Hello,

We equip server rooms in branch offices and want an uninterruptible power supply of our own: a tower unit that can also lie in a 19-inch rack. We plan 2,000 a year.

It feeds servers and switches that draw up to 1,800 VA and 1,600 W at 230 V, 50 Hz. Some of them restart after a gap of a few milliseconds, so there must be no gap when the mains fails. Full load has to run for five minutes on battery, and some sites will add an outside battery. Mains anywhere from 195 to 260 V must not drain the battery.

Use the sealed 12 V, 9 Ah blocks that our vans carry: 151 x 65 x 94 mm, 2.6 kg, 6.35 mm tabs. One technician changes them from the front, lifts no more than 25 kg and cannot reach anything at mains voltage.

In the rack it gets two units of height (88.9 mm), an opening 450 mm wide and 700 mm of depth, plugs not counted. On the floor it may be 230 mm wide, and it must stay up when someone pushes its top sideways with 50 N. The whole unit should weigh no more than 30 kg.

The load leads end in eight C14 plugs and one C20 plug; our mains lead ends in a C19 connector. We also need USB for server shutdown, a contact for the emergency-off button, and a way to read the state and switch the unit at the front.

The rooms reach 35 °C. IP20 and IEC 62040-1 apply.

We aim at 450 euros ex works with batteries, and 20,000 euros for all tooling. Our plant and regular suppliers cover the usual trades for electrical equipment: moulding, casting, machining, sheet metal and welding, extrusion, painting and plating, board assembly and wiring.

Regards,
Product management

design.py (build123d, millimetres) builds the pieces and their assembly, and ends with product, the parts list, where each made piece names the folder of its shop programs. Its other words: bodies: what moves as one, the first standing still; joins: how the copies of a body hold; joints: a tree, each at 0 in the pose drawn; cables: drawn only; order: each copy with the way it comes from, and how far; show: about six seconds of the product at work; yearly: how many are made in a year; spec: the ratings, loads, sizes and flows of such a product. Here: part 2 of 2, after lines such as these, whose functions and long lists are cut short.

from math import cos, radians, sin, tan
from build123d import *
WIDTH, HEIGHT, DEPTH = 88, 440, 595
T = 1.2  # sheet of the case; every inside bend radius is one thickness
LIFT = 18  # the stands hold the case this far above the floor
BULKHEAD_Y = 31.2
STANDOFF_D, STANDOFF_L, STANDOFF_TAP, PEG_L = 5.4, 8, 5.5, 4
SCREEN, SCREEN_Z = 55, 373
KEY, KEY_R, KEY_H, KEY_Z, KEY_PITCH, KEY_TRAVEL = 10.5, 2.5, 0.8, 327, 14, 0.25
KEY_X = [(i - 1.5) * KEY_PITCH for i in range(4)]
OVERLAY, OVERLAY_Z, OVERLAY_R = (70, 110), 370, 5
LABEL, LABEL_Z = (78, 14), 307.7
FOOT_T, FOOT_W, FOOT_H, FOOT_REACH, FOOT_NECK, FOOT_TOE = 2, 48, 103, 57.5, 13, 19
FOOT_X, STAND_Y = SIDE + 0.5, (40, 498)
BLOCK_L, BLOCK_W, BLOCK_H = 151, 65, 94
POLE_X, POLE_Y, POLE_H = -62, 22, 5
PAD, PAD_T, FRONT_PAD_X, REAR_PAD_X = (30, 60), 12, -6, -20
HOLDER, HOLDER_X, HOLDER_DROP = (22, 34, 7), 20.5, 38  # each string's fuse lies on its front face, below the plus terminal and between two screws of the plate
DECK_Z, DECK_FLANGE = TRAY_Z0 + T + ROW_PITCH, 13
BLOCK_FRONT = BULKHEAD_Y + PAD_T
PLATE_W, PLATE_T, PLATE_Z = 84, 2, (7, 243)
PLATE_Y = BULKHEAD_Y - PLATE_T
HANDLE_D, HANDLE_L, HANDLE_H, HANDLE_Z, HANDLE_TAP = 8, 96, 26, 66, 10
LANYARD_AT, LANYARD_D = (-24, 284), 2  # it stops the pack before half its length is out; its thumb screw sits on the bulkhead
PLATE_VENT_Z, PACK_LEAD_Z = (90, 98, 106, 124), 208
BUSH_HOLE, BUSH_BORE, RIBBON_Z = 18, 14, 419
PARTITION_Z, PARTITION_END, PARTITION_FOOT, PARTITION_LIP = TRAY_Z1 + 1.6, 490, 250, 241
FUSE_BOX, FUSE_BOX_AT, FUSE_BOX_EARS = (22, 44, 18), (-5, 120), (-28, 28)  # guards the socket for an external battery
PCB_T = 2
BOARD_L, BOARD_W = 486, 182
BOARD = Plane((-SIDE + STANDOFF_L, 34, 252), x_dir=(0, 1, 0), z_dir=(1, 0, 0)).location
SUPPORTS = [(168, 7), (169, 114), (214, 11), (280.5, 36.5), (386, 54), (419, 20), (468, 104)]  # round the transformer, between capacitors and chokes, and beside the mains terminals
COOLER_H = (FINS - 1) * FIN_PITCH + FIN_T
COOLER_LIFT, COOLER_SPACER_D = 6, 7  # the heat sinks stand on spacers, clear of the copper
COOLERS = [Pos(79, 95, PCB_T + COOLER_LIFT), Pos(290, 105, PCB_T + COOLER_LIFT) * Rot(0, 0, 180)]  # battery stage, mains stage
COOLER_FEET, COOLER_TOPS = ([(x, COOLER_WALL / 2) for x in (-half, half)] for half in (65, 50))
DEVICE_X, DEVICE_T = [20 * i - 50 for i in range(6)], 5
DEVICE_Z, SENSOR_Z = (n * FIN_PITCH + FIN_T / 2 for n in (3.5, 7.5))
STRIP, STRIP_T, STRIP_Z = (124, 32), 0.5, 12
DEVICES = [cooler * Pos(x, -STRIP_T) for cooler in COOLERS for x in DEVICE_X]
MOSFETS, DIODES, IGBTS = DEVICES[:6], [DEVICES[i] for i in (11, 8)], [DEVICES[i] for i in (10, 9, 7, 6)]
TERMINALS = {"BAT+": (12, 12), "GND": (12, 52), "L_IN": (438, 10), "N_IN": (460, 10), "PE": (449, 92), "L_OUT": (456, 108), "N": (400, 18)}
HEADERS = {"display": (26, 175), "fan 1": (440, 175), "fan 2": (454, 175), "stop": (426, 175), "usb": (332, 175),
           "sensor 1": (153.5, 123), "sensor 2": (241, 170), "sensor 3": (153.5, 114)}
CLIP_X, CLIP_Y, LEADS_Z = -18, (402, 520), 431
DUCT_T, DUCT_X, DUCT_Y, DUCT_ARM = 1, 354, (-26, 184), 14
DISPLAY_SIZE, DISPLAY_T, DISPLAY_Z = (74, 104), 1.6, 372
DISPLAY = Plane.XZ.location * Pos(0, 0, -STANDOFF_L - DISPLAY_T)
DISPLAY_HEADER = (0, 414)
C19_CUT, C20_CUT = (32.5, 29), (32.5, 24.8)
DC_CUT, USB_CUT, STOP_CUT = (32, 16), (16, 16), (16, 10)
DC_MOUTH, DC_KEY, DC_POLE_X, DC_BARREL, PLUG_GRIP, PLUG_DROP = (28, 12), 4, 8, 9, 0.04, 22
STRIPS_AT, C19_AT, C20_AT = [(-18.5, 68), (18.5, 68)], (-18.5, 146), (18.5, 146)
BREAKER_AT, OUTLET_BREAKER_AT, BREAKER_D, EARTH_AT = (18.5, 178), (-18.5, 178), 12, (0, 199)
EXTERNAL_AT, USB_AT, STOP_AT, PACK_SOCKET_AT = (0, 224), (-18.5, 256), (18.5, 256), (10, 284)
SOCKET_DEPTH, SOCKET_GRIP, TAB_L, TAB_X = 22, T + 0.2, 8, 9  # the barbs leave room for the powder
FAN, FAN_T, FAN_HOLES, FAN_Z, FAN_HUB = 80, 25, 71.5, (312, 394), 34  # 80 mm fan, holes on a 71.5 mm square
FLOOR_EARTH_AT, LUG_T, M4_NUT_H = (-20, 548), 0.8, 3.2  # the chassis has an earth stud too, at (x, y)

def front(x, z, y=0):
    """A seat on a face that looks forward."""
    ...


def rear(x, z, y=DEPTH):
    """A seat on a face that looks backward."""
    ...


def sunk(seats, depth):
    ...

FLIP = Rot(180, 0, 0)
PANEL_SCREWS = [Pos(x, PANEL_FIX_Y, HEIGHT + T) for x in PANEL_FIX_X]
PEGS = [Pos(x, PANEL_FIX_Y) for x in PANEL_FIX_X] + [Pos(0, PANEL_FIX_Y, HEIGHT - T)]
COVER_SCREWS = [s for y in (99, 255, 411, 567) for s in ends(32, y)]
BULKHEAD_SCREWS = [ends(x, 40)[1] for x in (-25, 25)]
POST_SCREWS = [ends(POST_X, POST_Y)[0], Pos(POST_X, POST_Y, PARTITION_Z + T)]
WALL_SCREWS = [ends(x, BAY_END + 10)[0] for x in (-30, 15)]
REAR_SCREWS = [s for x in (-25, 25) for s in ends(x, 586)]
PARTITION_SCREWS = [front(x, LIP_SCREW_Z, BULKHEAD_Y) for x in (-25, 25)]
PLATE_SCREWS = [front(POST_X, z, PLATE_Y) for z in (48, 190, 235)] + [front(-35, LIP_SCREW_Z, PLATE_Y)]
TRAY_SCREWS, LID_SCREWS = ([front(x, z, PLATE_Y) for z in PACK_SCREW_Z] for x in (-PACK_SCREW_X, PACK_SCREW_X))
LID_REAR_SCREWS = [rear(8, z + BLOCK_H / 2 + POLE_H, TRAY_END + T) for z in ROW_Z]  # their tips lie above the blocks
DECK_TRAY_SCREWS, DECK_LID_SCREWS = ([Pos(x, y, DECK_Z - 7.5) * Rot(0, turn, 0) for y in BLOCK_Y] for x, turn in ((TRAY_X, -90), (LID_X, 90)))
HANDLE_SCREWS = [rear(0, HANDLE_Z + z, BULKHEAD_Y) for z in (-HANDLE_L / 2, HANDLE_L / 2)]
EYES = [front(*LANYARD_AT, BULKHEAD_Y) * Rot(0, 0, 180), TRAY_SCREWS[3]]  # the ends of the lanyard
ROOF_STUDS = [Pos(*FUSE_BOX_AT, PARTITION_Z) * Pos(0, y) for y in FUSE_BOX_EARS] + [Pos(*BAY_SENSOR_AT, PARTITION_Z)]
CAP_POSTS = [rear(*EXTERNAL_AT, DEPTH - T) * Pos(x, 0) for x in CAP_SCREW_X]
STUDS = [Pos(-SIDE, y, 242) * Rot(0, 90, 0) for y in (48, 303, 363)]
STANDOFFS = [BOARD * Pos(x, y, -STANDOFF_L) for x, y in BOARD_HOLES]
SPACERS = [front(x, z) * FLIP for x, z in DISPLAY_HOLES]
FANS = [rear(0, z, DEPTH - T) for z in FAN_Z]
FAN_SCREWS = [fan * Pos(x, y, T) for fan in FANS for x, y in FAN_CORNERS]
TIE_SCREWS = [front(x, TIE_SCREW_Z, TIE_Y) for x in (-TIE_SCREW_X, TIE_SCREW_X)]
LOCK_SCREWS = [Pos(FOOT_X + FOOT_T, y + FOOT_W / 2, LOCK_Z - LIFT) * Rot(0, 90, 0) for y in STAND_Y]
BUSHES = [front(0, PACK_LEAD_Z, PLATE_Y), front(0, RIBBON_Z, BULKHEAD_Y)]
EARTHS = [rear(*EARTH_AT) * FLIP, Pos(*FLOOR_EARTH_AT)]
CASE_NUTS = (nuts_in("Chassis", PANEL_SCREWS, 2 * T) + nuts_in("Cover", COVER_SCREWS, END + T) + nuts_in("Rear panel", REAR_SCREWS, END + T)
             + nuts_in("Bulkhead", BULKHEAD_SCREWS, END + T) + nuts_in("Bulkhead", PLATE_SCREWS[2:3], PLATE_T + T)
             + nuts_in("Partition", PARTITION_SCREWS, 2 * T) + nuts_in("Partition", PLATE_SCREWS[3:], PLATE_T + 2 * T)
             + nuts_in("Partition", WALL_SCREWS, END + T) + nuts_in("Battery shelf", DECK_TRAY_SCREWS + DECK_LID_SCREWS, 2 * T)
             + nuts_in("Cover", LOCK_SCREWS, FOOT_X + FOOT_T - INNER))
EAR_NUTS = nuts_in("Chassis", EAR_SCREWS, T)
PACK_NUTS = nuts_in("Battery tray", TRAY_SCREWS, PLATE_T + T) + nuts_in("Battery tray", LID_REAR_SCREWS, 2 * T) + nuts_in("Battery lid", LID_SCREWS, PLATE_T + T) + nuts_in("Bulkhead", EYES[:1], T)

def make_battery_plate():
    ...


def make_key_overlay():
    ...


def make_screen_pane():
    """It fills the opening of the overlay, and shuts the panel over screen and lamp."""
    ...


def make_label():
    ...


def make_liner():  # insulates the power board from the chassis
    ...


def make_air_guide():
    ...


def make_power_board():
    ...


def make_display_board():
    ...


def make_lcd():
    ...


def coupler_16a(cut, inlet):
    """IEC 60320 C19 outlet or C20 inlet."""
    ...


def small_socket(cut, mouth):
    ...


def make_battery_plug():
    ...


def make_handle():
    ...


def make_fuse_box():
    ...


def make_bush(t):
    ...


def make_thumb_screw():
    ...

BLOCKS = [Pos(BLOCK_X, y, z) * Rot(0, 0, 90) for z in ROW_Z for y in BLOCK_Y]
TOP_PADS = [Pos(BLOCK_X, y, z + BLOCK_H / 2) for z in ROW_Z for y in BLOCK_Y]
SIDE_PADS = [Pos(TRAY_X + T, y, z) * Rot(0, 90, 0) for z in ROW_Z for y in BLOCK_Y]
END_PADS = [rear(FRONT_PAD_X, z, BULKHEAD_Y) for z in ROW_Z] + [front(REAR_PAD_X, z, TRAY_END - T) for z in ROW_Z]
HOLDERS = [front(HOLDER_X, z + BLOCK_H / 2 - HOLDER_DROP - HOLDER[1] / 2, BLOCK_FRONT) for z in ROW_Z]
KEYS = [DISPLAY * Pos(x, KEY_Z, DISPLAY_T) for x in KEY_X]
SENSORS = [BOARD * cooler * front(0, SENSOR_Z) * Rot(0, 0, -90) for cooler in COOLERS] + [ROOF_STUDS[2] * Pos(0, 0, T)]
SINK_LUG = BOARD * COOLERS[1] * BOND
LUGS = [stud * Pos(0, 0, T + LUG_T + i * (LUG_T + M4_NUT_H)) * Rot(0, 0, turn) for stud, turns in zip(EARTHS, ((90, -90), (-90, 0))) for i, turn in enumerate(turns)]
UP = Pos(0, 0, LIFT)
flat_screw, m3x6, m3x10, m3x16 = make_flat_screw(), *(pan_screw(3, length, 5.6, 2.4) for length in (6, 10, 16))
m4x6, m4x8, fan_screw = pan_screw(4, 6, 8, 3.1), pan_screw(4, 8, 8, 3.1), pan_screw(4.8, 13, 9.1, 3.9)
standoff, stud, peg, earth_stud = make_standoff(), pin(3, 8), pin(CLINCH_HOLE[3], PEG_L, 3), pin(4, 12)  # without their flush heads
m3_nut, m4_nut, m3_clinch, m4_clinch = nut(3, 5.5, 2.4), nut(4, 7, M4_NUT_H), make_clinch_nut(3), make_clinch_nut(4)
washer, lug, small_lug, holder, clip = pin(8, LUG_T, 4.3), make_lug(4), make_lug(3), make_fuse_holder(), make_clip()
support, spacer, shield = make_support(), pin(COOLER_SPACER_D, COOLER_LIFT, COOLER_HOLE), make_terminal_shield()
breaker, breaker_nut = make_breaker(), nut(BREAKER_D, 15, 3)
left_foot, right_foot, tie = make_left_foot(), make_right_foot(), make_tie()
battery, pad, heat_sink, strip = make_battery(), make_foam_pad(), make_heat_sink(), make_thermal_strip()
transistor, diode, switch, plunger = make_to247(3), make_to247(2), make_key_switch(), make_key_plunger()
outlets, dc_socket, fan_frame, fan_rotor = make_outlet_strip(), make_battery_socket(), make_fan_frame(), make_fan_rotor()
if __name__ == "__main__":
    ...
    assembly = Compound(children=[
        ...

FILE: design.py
        UP * make_battery_plate(),  # Battery plate-1
        UP * front(0, HANDLE_Z, PLATE_Y) * make_handle(),  # Pack handle-1
        UP * front(0, SCREEN_Z) * make_screen_pane(),  # Screen pane-1

        UP * front(0, OVERLAY_Z) * make_key_overlay(),  # Key overlay-1
        UP * front(0, LABEL_Z) * make_label(),  # Label-1
        UP * BOARD * Pos(BOARD_L / 2, BOARD_W / 2, T - STANDOFF_L) * make_liner(),  # Liner-1
        *[UP * BOARD * Pos(x, y) * support for x, y in SUPPORTS],  # Board support
        UP * BOARD * make_power_board(),  # Power board-1
        *[UP * BOARD * c * heat_sink for c in COOLERS],  # Heat sink
        *[UP * BOARD * c * Pos(x, y, -COOLER_LIFT) * spacer for c in COOLERS for x, y in COOLER_FEET],  # Sink spacer
        UP * BOARD * make_air_guide(),  # Air guide-1
        *[UP * BOARD * c * front(0, STRIP_Z) * strip for c in COOLERS],  # Thermal strip
        *[UP * BOARD * d * transistor for d in MOSFETS],  # MOSFET
        *[UP * BOARD * d * transistor for d in IGBTS],  # IGBT
        *[UP * BOARD * d * diode for d in DIODES],  # Boost diode
        *[UP * s * small_lug for s in SENSORS[:2]],  # Sink sensor
        UP * SENSORS[2] * small_lug,  # Bay sensor-1
        UP * SINK_LUG * small_lug,  # Sink lug-1
        UP * DISPLAY * make_display_board(),  # Display board-1
        UP * DISPLAY * Pos(0, SCREEN_Z, DISPLAY_T) * make_lcd(),  # LCD-1
        *[UP * key * switch for key in KEYS],  # Key switch
        *[UP * key * plunger for key in KEYS],  # Key plunger
        *[UP * block * battery for block in BLOCKS],  # Battery
        *[UP * place * pad for place in TOP_PADS + SIDE_PADS + END_PADS],  # Foam pad
        *[UP * place * Pos(0, 0, PAD_T) * shield for place in TOP_PADS[1::3]],  # Terminal shield
        *[UP * place * holder for place in HOLDERS],  # String fuse
        UP * Pos(*FUSE_BOX_AT, PARTITION_Z + T) * make_fuse_box(),  # Socket fuse-1
        UP * BUSHES[0] * make_bush(PLATE_T),  # Pack grommet-1
        UP * BUSHES[1] * make_bush(T),  # Link grommet-1
        *[UP * Pos(CLIP_X, y, HEIGHT - T) * clip for y in CLIP_Y],  # Cable clip
        *[UP * place * dc_socket for place in (front(*PACK_SOCKET_AT, BULKHEAD_Y), rear(*EXTERNAL_AT))],  # Battery socket
        UP * front(*PACK_SOCKET_AT, BULKHEAD_Y) * make_battery_plug(),  # Battery plug-1
        *[UP * rear(*at) * outlets for at in STRIPS_AT],  # C13 outlets
        UP * rear(*C19_AT) * coupler_16a(C19_CUT, inlet=False),  # C19 outlet-1
        UP * rear(*C20_AT) * coupler_16a(C20_CUT, inlet=True),  # C20 inlet-1
        UP * rear(*USB_AT) * small_socket(USB_CUT, (8.5, 7.8)),  # USB socket-1
        UP * rear(*STOP_AT) * small_socket(STOP_CUT, (11, 7)),  # Stop socket-1
        UP * rear(*BREAKER_AT) * breaker,  # Breaker-1
        UP * rear(*OUTLET_BREAKER_AT) * breaker,  # Outlet breaker-1
        *[UP * rear(*at) * breaker_nut for at in (BREAKER_AT, OUTLET_BREAKER_AT)],  # Breaker nut
        *[UP * fan * fan_frame for fan in FANS],  # Fan frame
        *[UP * fan * fan_rotor for fan in FANS],  # Fan rotor
        *[UP * s * earth_stud for s in EARTHS],  # Earth stud
        *[UP * s * washer for s in sunk(EARTHS, -T)],  # Toothed washer
        *[UP * s * lug for s in LUGS],  # Earth lug
        *[UP * s * m4_nut for s in sunk(LUGS, -LUG_T)],  # Earth nut
        *[UP * s * m3_clinch for _, s in CASE_NUTS],  # Case nut
        *[UP * s * m4_clinch for _, s in PACK_NUTS],  # Pack nut

        *[UP * s * m4_clinch for _, s in EAR_NUTS],  # Ear nut
        *[UP * s * peg for s in PEGS],  # Peg
        *[UP * s * peg for s in CAP_POSTS],  # Cap post
        *[UP * s * standoff for s in STANDOFFS + SPACERS],  # Standoff
        *[UP * s * stud for s in STUDS + ROOF_STUDS],  # Stud
        *[UP * s * m3_nut for s in sunk(STUDS, -2 * T) + sunk(ROOF_STUDS[:2], -T - 2) + sunk(SENSORS[2:], -LUG_T)],  # Nut
        *[UP * s * flat_screw for s in PANEL_SCREWS],  # Panel screw
        *[UP * s * flat_screw for s in COVER_SCREWS],  # Cover screw
        *[UP * s * flat_screw for s in POST_SCREWS[:1] + BULKHEAD_SCREWS + REAR_SCREWS + PARTITION_SCREWS + WALL_SCREWS],  # Frame screw
        *[UP * s * flat_screw for s in DECK_TRAY_SCREWS + DECK_LID_SCREWS],  # Shelf screw
        *[UP * s * m4x8 for s in HANDLE_SCREWS],  # Handle screw
        *[UP * s * m3x6 for s in sunk(CAP_POSTS, -PEG_L - T)],  # Cap screw
        UP * POST_SCREWS[1] * m3x6,  # Post screw-1
        *[UP * s * m3x6 for s in PLATE_SCREWS],  # Plate screw
        *[UP * s * m4x6 for s in TRAY_SCREWS[:3] + sunk(EYES[1:], -LUG_T) + LID_SCREWS + LID_REAR_SCREWS],  # Pack screw
        *[UP * s * lug for s in EYES],  # Lanyard eye
        UP * EYES[0] * Pos(0, 0, LUG_T) * make_thumb_screw(),  # Thumb screw-1
        *[UP * s * m3x6 for s in sunk(STANDOFFS, -STANDOFF_L - PCB_T) + sunk(SPACERS, -STANDOFF_L - DISPLAY_T)],  # Board screw
        *[UP * BOARD * c * Pos(x, y, -COOLER_LIFT - PCB_T) * FLIP * m3x16 for c in COOLERS for x, y in COOLER_FEET],  # Sink screw
        *[UP * BOARD * COOLERS[1] * Pos(x, y, COOLER_H + DUCT_T) * m3x6 for x, y in COOLER_TOPS],  # Guide screw
        UP * SINK_LUG * Pos(0, 0, LUG_T) * m3x6,  # Bond screw-1
        *[UP * BOARD * d * front(0, DEVICE_Z, -DEVICE_T) * m3x10 for d in DEVICES],  # Device screw
        *[UP * s * m3x6 for s in sunk(SENSORS[:2], -LUG_T)],  # Sensor screw

        *[UP * s * fan_screw for s in FAN_SCREWS],  # Fan screw
        *[Pos(-FOOT_X, y) * left_foot for y in STAND_Y],  # Left foot
        *[Pos(FOOT_X, y) * right_foot for y in STAND_Y],  # Right foot
        *[Pos(0, y) * tie for y in STAND_Y],  # Tie
        *[Pos(0, y) * s * FLIP * m4_clinch for y in STAND_Y for s in sunk(TIE_SCREWS, 2 * FOOT_T)],  # Stand nut
        *[Pos(0, y) * s * m4x6 for y in STAND_Y for s in TIE_SCREWS],  # Stand screw
        *[UP * s * m3x6 for s in LOCK_SCREWS],  # Lock screw
    ])


def copies(name, first, last=None):
    """Name-1 to Name-first, or Name-first to Name-last."""
    return [f"{name}-{i}" for i in (range(first, last + 1) if last else range(1, first + 1))]


def put(names, way, travel=30):
    return {"put": names if isinstance(names, list) else [names], "from": way, "travel": travel}


def press_in(piece, name="Case nut", nuts=CASE_NUTS):
    """The steps that press a piece's clinch nuts in, side by side."""
    sides = {}
    for i, (on, seat) in enumerate(nuts, 1):
        if on == piece:
            sides.setdefault(tuple(round(v) for v in seat.z_axis.direction), []).append(f"{name}-{i}")
    return [put(names, list(way), 5) for way, names in sides.items()]


def earth_point(i, way):
    return [put(f"Earth lug-{i}", way), put(f"Earth nut-{i}", way)]


def cooler_group(i, devices, way):
    """Devices and sensor are screwed to their heat sink before it goes onto the board."""
    return {"group": f"cooler {i}", "steps": [
        {"put": [f"Heat sink-{i}"]}, put(f"Thermal strip-{i}", way), put(devices, way), put(copies("Device screw", 6 * i - 5, 6 * i), way),
        put(f"Sink sensor-{i}", way), put(f"Sensor screw-{i}", way), *([put("Sink lug-1", PY), put("Bond screw-1", PY)] if i == 2 else [])]}


def string_group(i):
    """Three blocks are taped together, wired and covered on the bench."""
    blocks = copies("Battery", 3 * i - 2, 3 * i)
    return {"group": f"string {i}", "steps": [
        {"put": blocks[:1]}, *[put(c, PY) for c in blocks[1:]], put(f"String fuse-{i}", NY), put(copies("Foam pad", 3 * i - 2, 3 * i), PZ), put(f"Terminal shield-{i}", PZ)]}


def made(name, material, finish):
    return {name: {"folder": name.lower().replace(" ", "_"), "material": material, "finish": finish}}


def unit(bought, finish="black plastic", material="PA6 V0", **more):
    return {"bought": bought, "finish": finish, "material": material, **more}


def wire(d, colour, *points):
    """A wire that runs straight from point to point of the case, and rounds each corner."""
    p, through = [Vector(point) + UP.position for point in points], []
    for a, b in zip(p, p[1:]):
        way, radius = (b - a).normalized(), min(3 * d, (b - a).length / 2.5)
        through += [["frame", list(q), list(way)] for q in (a + way * radius * (a != p[0]), b - way * radius * (b != p[-1]))]
    return {"d": d, "finish": f"{colour} plastic", "through": through}


def tab(at, x, behind=0):
    """The end of a tab behind the rear panel."""
    return (at[0] + x, DEPTH - SOCKET_DEPTH - TAB_L - behind, at[1])


def on_board(place, high):
    return tuple((BOARD * Pos(*place, PCB_T + high)).position)


def pole(i, sign):
    return tuple((BLOCKS[i] * Pos(POLE_X, -sign * POLE_Y, BLOCK_H / 2 + POLE_H)).position)


PX, NX, PY, NY, PZ, NZ = [1, 0, 0], [-1, 0, 0], [0, 1, 0], [0, -1, 0], [0, 0, 1], [0, 0, -1]
BLACK, STEEL, ZINC = "#2a2827 paint", "steel DC01", "galvanised steel DX51D"
ALUMINIUM = "aluminium 5754-H22"
FLAT_SCREW = unit("undercut countersunk screw M3x5, head 5.4 x 1.2", "blackened steel", "steel", threads=[{"male": True, "d": 3, "pitch": 0.5, "from": [0, 0, -T], "to": [0, 0, -5]}])
KEY_UNIT, FAN_UNIT = "tactile switch 6 x 6 x 8.5, 2.6 N", "axial fan 80 x 80 x 25, 12 V 4.8 W, 28 l/s, 90 Pa"
BREAKER_THREAD = [{"male": True, "d": BREAKER_D, "pitch": 1, "from": [0, 0, -T], "to": [0, 0, 8]}]
SENSOR_UNIT = unit("NTC thermistor 10 k in an insulated ring lug M3", "tin", "copper")
REAR_SOCKETS = copies("C13 outlets", 2) + ["C19 outlet-1", "C20 inlet-1", "USB socket-1", "Stop socket-1", "Battery socket-2"]


# Harness
POWER_WIRE, STRING_WIRE, MAINS_WIRE, SIGNAL_WIRE, LINK_CABLE = 7, 4, 3, 1.3, 4
POWER_BEND = 3 * POWER_WIRE
TERMINAL_H, HEADER_H = 10, 7
TERMINAL = {net: on_board(place, TERMINAL_H) for net, place in TERMINALS.items()}
INLET_LUG, OUTLET_LUG, FLOOR_LUG, STRIP_LUG = (tuple((lug * Pos(0, 16, 2)).position) for lug in LUGS)
BREAKER_BEHIND = T + 10
FUSE_IN, FUSE_OUT = ((FUSE_BOX_AT[0], FUSE_BOX_AT[1] + y, PARTITION_Z + 13) for y in (FUSE_BOX[1] / 2, -FUSE_BOX[1] / 2))
# Both battery sockets take the same plug: seen from outside with the key up, plus is on the right
PACK_PLUS, PACK_MINUS = ((PACK_SOCKET_AT[0] + x, BULKHEAD_Y + SOCKET_DEPTH + TAB_L, PACK_SOCKET_AT[1]) for x in (DC_POLE_X, -DC_POLE_X))


def power_cable(colour, *points):
    """A battery cable that runs straight from point to point of the case, and takes each corner on an arc of its least radius."""
    p = [Vector(point) + UP.position for point in points]
    ways = [(b - a).normalized() for a, b in zip(p, p[1:])]
    through = [(p[0], ways[0])]
    for corner, a, b in zip(p[1:], ways, ways[1:]):
        half = radians(a.get_angle(b)) / 2
        back, inward = POWER_BEND * tan(half), POWER_BEND / cos(half) - POWER_BEND
        through += [(corner - a * back, a), (corner + (b - a).normalized() * inward, (a + b).normalized()), (corner + b * back, b)]
    return {"d": POWER_WIRE, "finish": f"{colour} plastic", "through": [["frame", list(q), list(way)] for q, way in through + [(p[-1], ways[-1])]]}


def string_wires(row):
    """Two links join three blocks in series. Plus goes through the fuse; both ends pass the grommet and rise to the plug."""
    first, gap, z, lane = 3 * row, BLOCK_FRONT - 5, PACK_LEAD_Z + 5 * row - 2.5, 15.3 + 4.2 * row
    plus, minus = pole(first, 1), pole(first + 2, -1)
    high = plus[2]
    fuse_in, fuse_out = ((HOLDER_X + x, gap, high - POLE_H - HOLDER_DROP) for x in (-2, -8))
    wires = [wire(STRING_WIRE, "#3a1512", plus, (fuse_in[0], gap, high), fuse_in)]
    for a, b in ((pole(i, -1), pole(i + 1, 1)) for i in (first, first + 1)):
        wires.append(wire(STRING_WIRE, "black", a, (a[0], a[1] + 105, high), (b[0], b[1] - 25, high), b))
    for sign, start in ((1, [fuse_out, (fuse_out[0], gap, high - 18 * row)]), (-1, [minus, (-31, minus[1] - 15, high), (-31, gap, high)])):
        bore, side = 2.5 * sign, 2.5 * sign - 33.5
        rise = [] if row else [(side, gap, high + 8), (side, gap, z - 4 - bore)]
        wires.append(wire(STRING_WIRE, "#3a1512" if sign > 0 else "black", *start, *rise, (bore, gap, z), (bore, lane, z), (bore, lane, z + 20),
                          (PACK_SOCKET_AT[0] + DC_POLE_X * sign, lane, PACK_SOCKET_AT[1] - PLUG_DROP)))
    return wires


def loop(colour, a, b, y):
    """A mains wire that leaves one tab forward and comes back to another."""
    return wire(MAINS_WIRE, colour, a, (a[0], y, (4 * a[2] + b[2]) / 5), (b[0], y, (a[2] + 4 * b[2]) / 5), b)


def riser(colour, start, x, y, net):
    """A mains wire that rises behind the battery bay to a terminal of the power board."""
    end = TERMINAL[net]
    return wire(MAINS_WIRE, colour, start, (start[0], start[1] - 12, start[2] + 4), (x, y, 205), (x, y, 250), (x, y - 8, end[2]), (0, end[1], end[2]), end)


def header_pin(header, pin):
    return on_board((HEADERS[header][0] + 2.5 * pin, HEADERS[header][1]), HEADER_H)


def lead(d, colour, start, lane, end):
    """A signal lead that rises in front of the fans and runs through the clips to a header."""
    x = CLIP_X + lane
    return wire(d, colour, start, (x, 556, start[2]), (x, 550, LEADS_Z), (x, end[1] + 10, LEADS_Z), end)


def sensor_lead(i, pin, *over):
    """From a sensor, over places of the board, to its header."""
    start = tuple((SENSORS[i - 1] * Pos(2 * pin - 1, 12, 2)).position)
    return wire(SIGNAL_WIRE, "black", start, *[on_board((u + 2 * pin, v), high + 2 * pin) for u, v, high in over], header_pin(f"sensor {i}", pin))


CABLES = [
    # Battery strings, then the inner socket and, through its fuse, the outer one to the board
    *string_wires(0), *string_wires(1),
    power_cable("red", PACK_PLUS, (18, 97, 284), (-11, 72, 248), (-17, 52, 259), TERMINAL["BAT+"]),
    power_cable("black", PACK_MINUS, (2, 78, 284), (-5, 105, 340), (-15, 45, 318), TERMINAL["GND"]),
    power_cable("red", tab(EXTERNAL_AT, -DC_POLE_X), (-8, 548, 224), (-5, 530, 230), (-5, 175, 230), (-5, 160, FUSE_IN[2]), FUSE_IN),
    power_cable("red", FUSE_OUT, (-5, 80, FUSE_OUT[2]), (-16, 52, 244), TERMINAL["BAT+"]),
    power_cable("black", tab(EXTERNAL_AT, DC_POLE_X), (8, 548, 224), (3, 530, 230), (3, 200, 230), (13, 170, 230), (13, 125, 230), (13, 95, 318), (0, 56, 318), TERMINAL["GND"]),
    # Mains in, with the breaker in the live core
    loop("brown", tab(C20_AT, TAB_X), tab(BREAKER_AT, TAB_X, BREAKER_BEHIND), 544),
    riser("brown", tab(BREAKER_AT, -TAB_X, BREAKER_BEHIND), 18, 530, "L_IN"),
    riser("blue", tab(C20_AT, -TAB_X), 24, 536, "N_IN"),
    wire(MAINS_WIRE, "yellow green", tab(C20_AT, 0), (18.5, 556, 152), (37, 556, 166), (37, 580, 199), INLET_LUG),
    wire(MAINS_WIRE, "yellow green", OUTLET_LUG, (-37, 582, 199), (-37, 556, 166), (-18.5, 555, 150), tab(C19_AT, 0)),
    wire(MAINS_WIRE, "yellow green", OUTLET_LUG, (-30, 580, 204), (-36, 545, 200), (-36, 526, 150), (8, 526, 24), (8, 548, 8), FLOOR_LUG),
    wire(MAINS_WIRE, "yellow green", FLOOR_LUG, (14, 548, 8), (37, 526, 20), (37, 526, 250), (12, 514, 320), (6, 490, 344), TERMINAL["PE"]),
    *[wire(MAINS_WIRE, "yellow green", STRIP_LUG, (-20, 570, 14), (x, 552, 36), (x, 555, z), tab((x, z), 0)) for x, z in STRIPS_AT],
    wire(MAINS_WIRE, "yellow green", tuple((SINK_LUG * Pos(0, 12, 2)).position), on_board((366, 122), 62), on_board((436, 100), 62), on_board((449, 92), 30), TERMINAL["PE"]),
    # Outlets: the C19 hangs on the board, the C13 strips on a breaker of their own; no crimp takes more than two wires
    riser("brown", tab(C19_AT, -TAB_X), -24, 540, "L_OUT"),
    riser("blue", tab(C19_AT, TAB_X), 30, 534, "N"),
    riser("brown", tab(OUTLET_BREAKER_AT, TAB_X, BREAKER_BEHIND), -15, 532, "L_OUT"),
    loop("brown", tab(OUTLET_BREAKER_AT, -TAB_X, BREAKER_BEHIND), tab(STRIPS_AT[0], -TAB_X), 535),
    riser("blue", tab(STRIPS_AT[1], TAB_X), 33, 541, "N"),
    *[loop(colour, *(tab(at, x) for at in STRIPS_AT), y) for colour, x, y in (("brown", -TAB_X, 548), ("blue", TAB_X, 542))],
    # Fans, stop contact, USB and heat sensors; the display link has a loop, so that the front panel can be laid aside
    *[lead(SIGNAL_WIRE, colour, (2 * pin - 29, DEPTH - T - FAN_T, z + 32), 3 * i + 1.5 * pin - 9, header_pin(f"fan {i}", pin))
      for i, z in enumerate(FAN_Z, 1) for pin, colour in enumerate(("red", "black"))],
    *[lead(SIGNAL_WIRE, "white", tab(STOP_AT, 8 * pin - 4), 1.5 * pin, header_pin("stop", pin)) for pin in (0, 1)],
    lead(LINK_CABLE, "grey", tab(USB_AT, 4), 4.5, header_pin("usb", 1.5)),
    *[sensor_lead(1, pin, (153, 91, 50), (154, 120, 35)) for pin in (0, 1)],
    *[sensor_lead(2, pin, (250, 112, 50), (241, 166, 30)) for pin in (0, 1)],
    *[sensor_lead(3, pin, (120, -18, 62), (156, -8, 64), (158, 108, 64)) for pin in (0, 1)],
    wire(LINK_CABLE, "grey", (-5, STANDOFF_L + DISPLAY_T + HEADER_H, DISPLAY_HEADER[1]), (-12, 23, 408), (-30, 23, 398), (-30, 23, 340), (-20, 23, 334), (-10, 23, 340),
         (-10, 23, 396), (0, 22, RIBBON_Z), (0, 40, RIBBON_Z), (-12, 60, 426), header_pin("display", 2)),
    # The lanyard of the pack, a coated steel rope that hangs in a loop before the battery plate
    wire(LANYARD_D, "grey", tuple((EYES[0] * Pos(0, 16, 2)).position), (-14, 22, 250), (-14, 22, 135), (-34, 22, 135), (-34, 22, 210), (-25.3, 24, 210),
         tuple((EYES[1] * Pos(0, 16, 2)).position)),
]

product = {
    "name": "Online UPS, 2 kVA, 2U, standing as a tower",
    "yearly": 2000,
    "pieces": {
        **{k: v for name in ("Chassis", "Front panel", "Bulkhead", "Rear panel", "Socket cap", "Battery plate", "Left foot", "Right foot", "Tie") for k, v in made(name, STEEL, BLACK).items()},
        **made("Cover", ALUMINIUM, BLACK),
        **made("Partition", ZINC, "zinc steel"),
        **{k: v for name in ("Battery tray", "Battery shelf", "Battery lid") for k, v in made(name, ALUMINIUM, "aluminium").items()},
        **made("Bay post", "mild steel S235", "zinc steel"),
        **made("Key overlay", "PC", "#221f1e plastic"),
        **made("Screen pane", "PC", "clear"),
        **made("Label", "PET", "#302c2a plastic"),
        **made("Liner", "PC V0", "black plastic"),
        **made("Terminal shield", "PC V0", "black plastic"),
        **made("Air guide", "PC V0", "black plastic"),
        **made("Thermal strip", "silicone", "grey rubber"),  # ceramic-filled, 3 W/mK
        **made("Foam pad", "foam", "dark grey foam"),  # soft and flame-retardant; drawn at its free thickness
        **made("Heat sink", "aluminium 6063-T6", "aluminium"),
        **made("Power board", "FR4", "green plastic"),
        **made("Display board", "FR4", "green plastic"),
        "MOSFET": unit("MOSFET 200 V 130 A, TO-247", material="epoxy", grams=6),
        "IGBT": unit("IGBT with diode 1200 V 40 A, TO-247", material="epoxy", grams=6),
        "Boost diode": unit("fast diode 1200 V 30 A, TO-247", material="epoxy", grams=6),
        "LCD": unit("graphic LCD display 128 x 128 with LED backlight, 3.3 V 0.2 W", "#5b9fd8 plastic", "glass", grams=30),
        "Key switch": unit(KEY_UNIT),
        "Key plunger": unit(KEY_UNIT),
        "Battery": unit("sealed lead-acid battery 12 V 9 Ah, 151 x 65 x 94", material="ABS", grams=2600),
        "String fuse": unit("in-line blade fuse 58 V 40 A in a flat holder", grams=12),
        "Socket fuse": unit("bolt-down fuse 58 V 70 A in a covered holder", grams=40),
        "Pack handle": unit("bow handle 8 mm, 96 centres, 26 high, tapped M4", "blackened steel", "steel",
                            threads=[{"male": False, "d": 4, "pitch": 0.7, "from": [0, y, 0], "to": [0, y, HANDLE_TAP]} for y in (-HANDLE_L / 2, HANDLE_L / 2)]),
        "Sink sensor": SENSOR_UNIT, "Bay sensor": SENSOR_UNIT,
        "Sink spacer": unit("spacer 7 x 3.2 x 6", "nickel", "brass"),
        "Sink lug": unit("crimp ring terminal M3", "tin", "copper"),
        "Pack grommet": unit("rubber grommet 14 x 18 for 2 mm sheet", "black rubber", "rubber"),
        "Link grommet": unit("rubber grommet 14 x 18 for 1.2 mm sheet", "black rubber", "rubber"),
        "Cable clip": unit("self-adhesive cable clip 16 x 9"),
        "Board support": unit("self-adhesive locking board support, 6.3 high, for a 4 mm hole"),
        "Battery socket": unit("keyed snap-in battery socket, 2 poles, 75 A, crimp contacts for 16 mm2, body with two cut corners"),
        "Battery plug": unit("keyed angled battery plug, 2 poles, 75 A"),
        "C13 outlets": unit("snap-in outlet strip, 4 x IEC 60320 C13, 250 V 10 A"),
        "C19 outlet": unit("snap-in outlet IEC 60320 C19, 250 V 16 A"),
        "C20 inlet": unit("snap-in mains inlet IEC 60320 C20, 250 V 16 A"),
        "USB socket": unit("snap-in USB-B panel socket with lead"),
        "Stop socket": unit("snap-in terminal socket for the emergency stop contact, 2 poles"),
        "Breaker": unit("thermal circuit breaker 250 V 16 A, push to reset", threads=BREAKER_THREAD),
        "Outlet breaker": unit("thermal circuit breaker 250 V 10 A, push to reset", threads=BREAKER_THREAD),
        "Breaker nut": unit("panel nut M12x1", "nickel", "brass", threads=[{"male": False, "d": BREAKER_D, "pitch": 1, "from": [0, 0, 0], "to": [0, 0, 3]}]),

        "Fan frame": unit(FAN_UNIT, material="PBT-GF30 V0", grams=60),
        "Fan rotor": unit(FAN_UNIT, material="PBT-GF30 V0", grams=30),
        "Earth stud": {"bought": "STUD M4x12"},
        "Toothed washer": unit("toothed lock washer DIN 6797 M4", "zinc steel", "spring steel"),
        "Earth lug": unit("crimp ring terminal M4", "tin", "copper"),
        "Earth nut": {"bought": "ISO4032 M4"},
        "Standoff": unit("blind self-clinching standoff M3 x 8, body 5.4", BLACK, "steel",
                         threads=[{"male": False, "d": 3, "pitch": 0.5, "from": [0, 0, STANDOFF_L], "to": [0, 0, STANDOFF_L - STANDOFF_TAP]}]),
        "Stud": {"bought": "STUD M3x8", "finish": BLACK},
        "Nut": {"bought": "ISO4032 M3"},
        "Peg": {"bought": "STANDOFF M3x4", "finish": BLACK},  # the front panel hangs on their plain outsides
        "Cap post": {"bought": "STANDOFF M3x4", "finish": BLACK},
        "Ear nut": {"bought": "CLINCH M4"},
        "Case nut": {"bought": "CLINCH M3"},
        "Pack nut": {"bought": "CLINCH M4"},
        "Stand nut": {"bought": "CLINCH M4"},
        "Panel screw": FLAT_SCREW, "Cover screw": FLAT_SCREW, "Frame screw": FLAT_SCREW, "Shelf screw": FLAT_SCREW,
        **{f"{name} screw": {"bought": "ISO7045 M3x6"} for name in ("Plate", "Post", "Board", "Sensor", "Guide", "Bond", "Cap", "Lock")},
        "Sink screw": {"bought": "ISO7045 M3x16"},
        "Handle screw": {"bought": "ISO7045 M4x8"},
        "Device screw": {"bought": "ISO7045 M3x10"},
        "Pack screw": {"bought": "ISO7045 M4x6"},
        "Stand screw": {"bought": "ISO7045 M4x6"},
        "Lanyard eye": unit("eye M4, pressed onto the lanyard of 2 mm coated steel rope", "zinc steel", "steel"),
        "Thumb screw": unit("knurled thumb screw M4x6, head 16 x 9.5", "blackened steel", "steel", threads=[{"male": True, "d": 4, "pitch": 0.7, "from": [0, 0, 0], "to": [0, 0, -6]}]),
        "Fan screw": {"bought": "TAPPING 4.8x13"},
    },
    "bodies": {"frame": ["Chassis-1"],
               **{f"rotor {i}": [f"Fan rotor-{i}"] for i in (1, 2)},
               **{f"key {i}": [f"Key plunger-{i}"] for i in (1, 2, 3, 4)}},
    "joins": [
        # These are clinched: the sheet flows into their grooves. Black pieces are coated afterwards, with the earth points masked
        *[[c, "Chassis-1", "press"] for c in copies("Standoff", 9) + copies("Stud", 3) + copies("Peg", 3) + copies("Ear nut", 8) + ["Earth stud-2"]],
        *[[c, "Partition-1", "press"] for c in copies("Stud", 4, 6)],
        *[[c, "Front panel-1", "press"] for c in copies("Standoff", 10, 13)],
        *[[c, "Rear panel-1", "press"] for c in ["Earth stud-1"] + copies("Cap post", 2)],
        *[[f"{name}-{i}", f"{on}-1", "press"] for name, nuts in (("Case nut", CASE_NUTS), ("Pack nut", PACK_NUTS)) for i, (on, _) in enumerate(nuts, 1)],
        *[[c, foot, "press"] for c, foot in zip(copies("Stand nut", 4), ("Left foot-1", "Right foot-1", "Left foot-2", "Right foot-2"))],
        *[[c, "Rear panel-1", "snap"] for c in REAR_SOCKETS],
        ["Battery socket-1", "Bulkhead-1", "snap"],
        ["Battery plug-1", "Battery socket-1", "press"],  # its spring contacts hold it, and a hand pulls it out
        ["Pack grommet-1", "Battery plate-1", "snap"], ["Link grommet-1", "Bulkhead-1", "snap"],
        *[[c, "Front panel-1", "glue"] for c in ("Key overlay-1", "Screen pane-1", "Label-1")],
        *[[c, "Chassis-1", "glue"] for c in copies("Cable clip", 2) + ["Liner-1"]],
        *[[c, on, how] for c in copies("Board support", len(SUPPORTS)) for on, how in (("Liner-1", "glue"), ("Power board-1", "snap"))],
        *[[f"Battery-{i}", f"Battery-{i + 1}", "glue"] for i in (1, 2, 4, 5)],  # double-sided tape
        *[[c, f"Terminal shield-{1 + i // 3}", "glue"] for i, c in enumerate(copies("Foam pad", 6))],
        ["String fuse-1", "Battery-1", "glue"], ["String fuse-2", "Battery-4", "glue"],  # on tape; the fuse pulls out of its holder
        *[[c, on, "glue"] for c, on in zip(copies("Foam pad", 16), copies("Battery", 6) + ["Battery tray-1"] * 6 + ["Battery plate-1"] * 2 + ["Battery tray-1"] * 2)],
        *[[c, "Power board-1", "solder"] for c in copies("MOSFET", 6) + copies("IGBT", 4) + copies("Boost diode", 2)],
        *[[c, "Display board-1", "solder"] for c in copies("Key switch", 4) + ["LCD-1"]],
        ["LCD-1", "Display board-1", "glue"],
        *[["Chassis-1", c, "rests"] for c in copies("Left foot", 2) + copies("Right foot", 2)],
    ],
    "joints": [
        *[{"name": f"fan {i}", "type": "hinge", "on": "frame", "moves": f"rotor {i}", "at": [0, DEPTH - FAN_T / 2, LIFT + z], "axis": PY} for i, z in enumerate(FAN_Z, 1)],
        # A finger first bends the film 0.3 onto the plunger; the film is drawn still
        *[{"name": name, "type": "slide", "on": "frame", "moves": f"key {i}", "at": [x, 0, LIFT + KEY_Z], "axis": PY, "range": [0, KEY_TRAVEL]}
          for i, (name, x) in enumerate(zip(("down", "enter", "off", "on"), KEY_X), 1)],
    ],
    "cables": CABLES,
    "order": [
        {"group": "case", "steps": [
            {"put": ["Chassis-1"]},
            put(copies("Standoff", 9) + copies("Stud", 3), NX), put(copies("Peg", 3) + ["Earth stud-2"], NZ), *press_in("Chassis"), *press_in("Chassis", "Ear nut", EAR_NUTS),
            put("Liner-1", PX, 100), put("Toothed washer-2", PZ), *earth_point(3, PZ), *earth_point(4, PZ),
            {"group": "partition", "steps": [
                {"put": ["Partition-1"]}, *press_in("Partition"), put(copies("Stud", 4, 6), NZ), put("Bay post-1", NZ), put("Post screw-1", PZ),
                put(["Socket fuse-1", "Bay sensor-1"], PZ), put(copies("Nut", 4, 6), PZ)]},
            put("@partition", PX, 100), put(copies("Nut", 3), PX, 100), put(copies("Frame screw", 10, 11), NZ),
            {"group": "power", "steps": [
                {"put": ["Power board-1"]}, put(copies("Sink spacer", 4), PX),
                cooler_group(1, copies("MOSFET", 6), NZ), cooler_group(2, copies("IGBT", 4) + copies("Boost diode", 2), PZ),
                put(["@cooler 1", "@cooler 2"], PX, 70), put(copies("Sink screw", 4), NX), put(copies("Board support", len(SUPPORTS)), NX)]},
            put("@power", PX, 100), put(copies("Board screw", 9), PX, 100), put(copies("Cable clip", 2), PX, 100),
            put("Air guide-1", PX, 100), put(copies("Guide screw", 2), PX),
            {"group": "bulkhead", "steps": [{"put": ["Bulkhead-1"]}, *press_in("Bulkhead"), *press_in("Bulkhead", "Pack nut", PACK_NUTS), put(["Battery socket-1", "Link grommet-1"], NY, 40)]},
            put("@bulkhead", PX, 100),
            put("Frame screw-1", NZ), put(copies("Frame screw", 2, 3), PZ), put(copies("Frame screw", 8, 9), NY),

            {"group": "rear", "steps": [
                {"put": ["Rear panel-1"]}, *press_in("Rear panel"),
                put(copies("Cap post", 2), NY), put(["Earth stud-1"] + REAR_SOCKETS, PY, 40), put("Socket cap-1", PY), put(copies("Cap screw", 2), PY),
                put("Toothed washer-1", NY), *earth_point(1, NY), *earth_point(2, NY),
                put(["Breaker-1", "Outlet breaker-1"], NY), put(copies("Breaker nut", 2), PY),
                put(["Fan frame-1", "Fan rotor-1"], NY), put(["Fan frame-2", "Fan rotor-2"], NY), put(copies("Fan screw", 8), PY)]},
            put("@rear", PY, 60),
            put(["Frame screw-4", "Frame screw-6"], NZ), put(["Frame screw-5", "Frame screw-7"], PZ),
            {"group": "pack", "steps": [
                {"put": ["Battery tray-1"]}, *press_in("Battery tray", "Pack nut", PACK_NUTS),
                {"group": "plate", "steps": [{"put": ["Battery plate-1"]}, put(["Pack handle-1", "Pack grommet-1"], NY), put(copies("Handle screw", 2) + copies("Foam pad", 13, 14), PY)]},
                put("@plate", NY), put("Lanyard eye-2", NY), put(copies("Pack screw", 4), NY), put(copies("Foam pad", 7, 12), PX, 100), put(copies("Foam pad", 15, 16), NY),
                string_group(1), put("@string 1", PX, 100),
                {"group": "shelf", "steps": [{"put": ["Battery shelf-1"]}, *press_in("Battery shelf")]},
                {"put": ["@shelf"], "path": [[0, 0, DECK_FLANGE], [100, 0, 0]]}, put(copies("Shelf screw", 3), NX),
                string_group(2), put("@string 2", PX, 100),
                {"group": "lid", "steps": [{"put": ["Battery lid-1"]}, *press_in("Battery lid", "Pack nut", PACK_NUTS)]},
                put("@lid", PX, 50), put(copies("Pack screw", 5, 8), NY), put(copies("Pack screw", 9, 10), PY), put(copies("Shelf screw", 4, 6), PX)]},
            put("@pack", NY, 500), put(copies("Plate screw", 4), NY), put("Battery plug-1", NY), put("Lanyard eye-1", NY), put("Thumb screw-1", NY),
            {"group": "cover", "steps": [{"put": ["Cover-1"]}, *press_in("Cover")]},
            put("@cover", PX), put(copies("Cover screw", 8)[::2], NZ), put(copies("Cover screw", 8)[1::2], PZ),
            {"group": "front", "steps": [
                {"put": ["Front panel-1"]},
                put(copies("Standoff", 10, 13), NY), put(["Key overlay-1", "Label-1"], NY), put("Screen pane-1", NY),
                {"group": "display", "steps": [
                    {"put": ["Display board-1"]}, put("LCD-1", NY),
                    *[put([f"Key switch-{i}", f"Key plunger-{i}"], NY) for i in (1, 2, 3, 4)]]},
                put("@display", PY, 40), put(copies("Board screw", 10, 13), PY)]},
            {"put": ["@front"], "path": [[0, 0, 3], [0, -40, 0]]},  # pushed on, and let down onto its pegs
            put(copies("Panel screw", 2), PZ)]},
        *[{"group": f"stand {i}", "steps": [
            {"put": [f"Tie-{i}"]},
            *[step for side, n in (("Left", 2 * i - 1), ("Right", 2 * i)) for step in (
                {"group": f"{side} {i}", "steps": [{"put": [f"{side} foot-{i}"]}, put(f"Stand nut-{n}", PY)]},
                put(f"@{side} {i}", PY, 60), put(f"Stand screw-{n}", NY, 50))]]} for i in (1, 2)],
        {"put": ["@stand 1", "@stand 2"]},
        put("@case", PZ, 100),
        put(copies("Lock screw", 2), PX),
    ],
    "show": [
        {"move": {"on": KEY_TRAVEL}, "seconds": 0.5},
        {"light": True, "seconds": 0.5},
        {"move": {"on": 0}, "seconds": 0.3},
        {"move": {"fan 1": 2880, "fan 2": 2880}, "seconds": 3.5, "steady": True},
        {"move": {"down": KEY_TRAVEL}, "seconds": 0.5},
        {"move": {"down": 0}, "seconds": 0.5},
    ],
    "spec": {"loads": [{"on": "Battery plate-1", "newtons": 170, "way": NY}, {"on": "C19 outlet-1", "newtons": 80, "way": NY}],  # the pack's weight, a plug pushed home
             "size": [2 * (FOOT_X + FOOT_REACH), None, LIFT + HEIGHT - T + PEG_L], "volts": 230, "watts": 1800, "ip": 20},
}
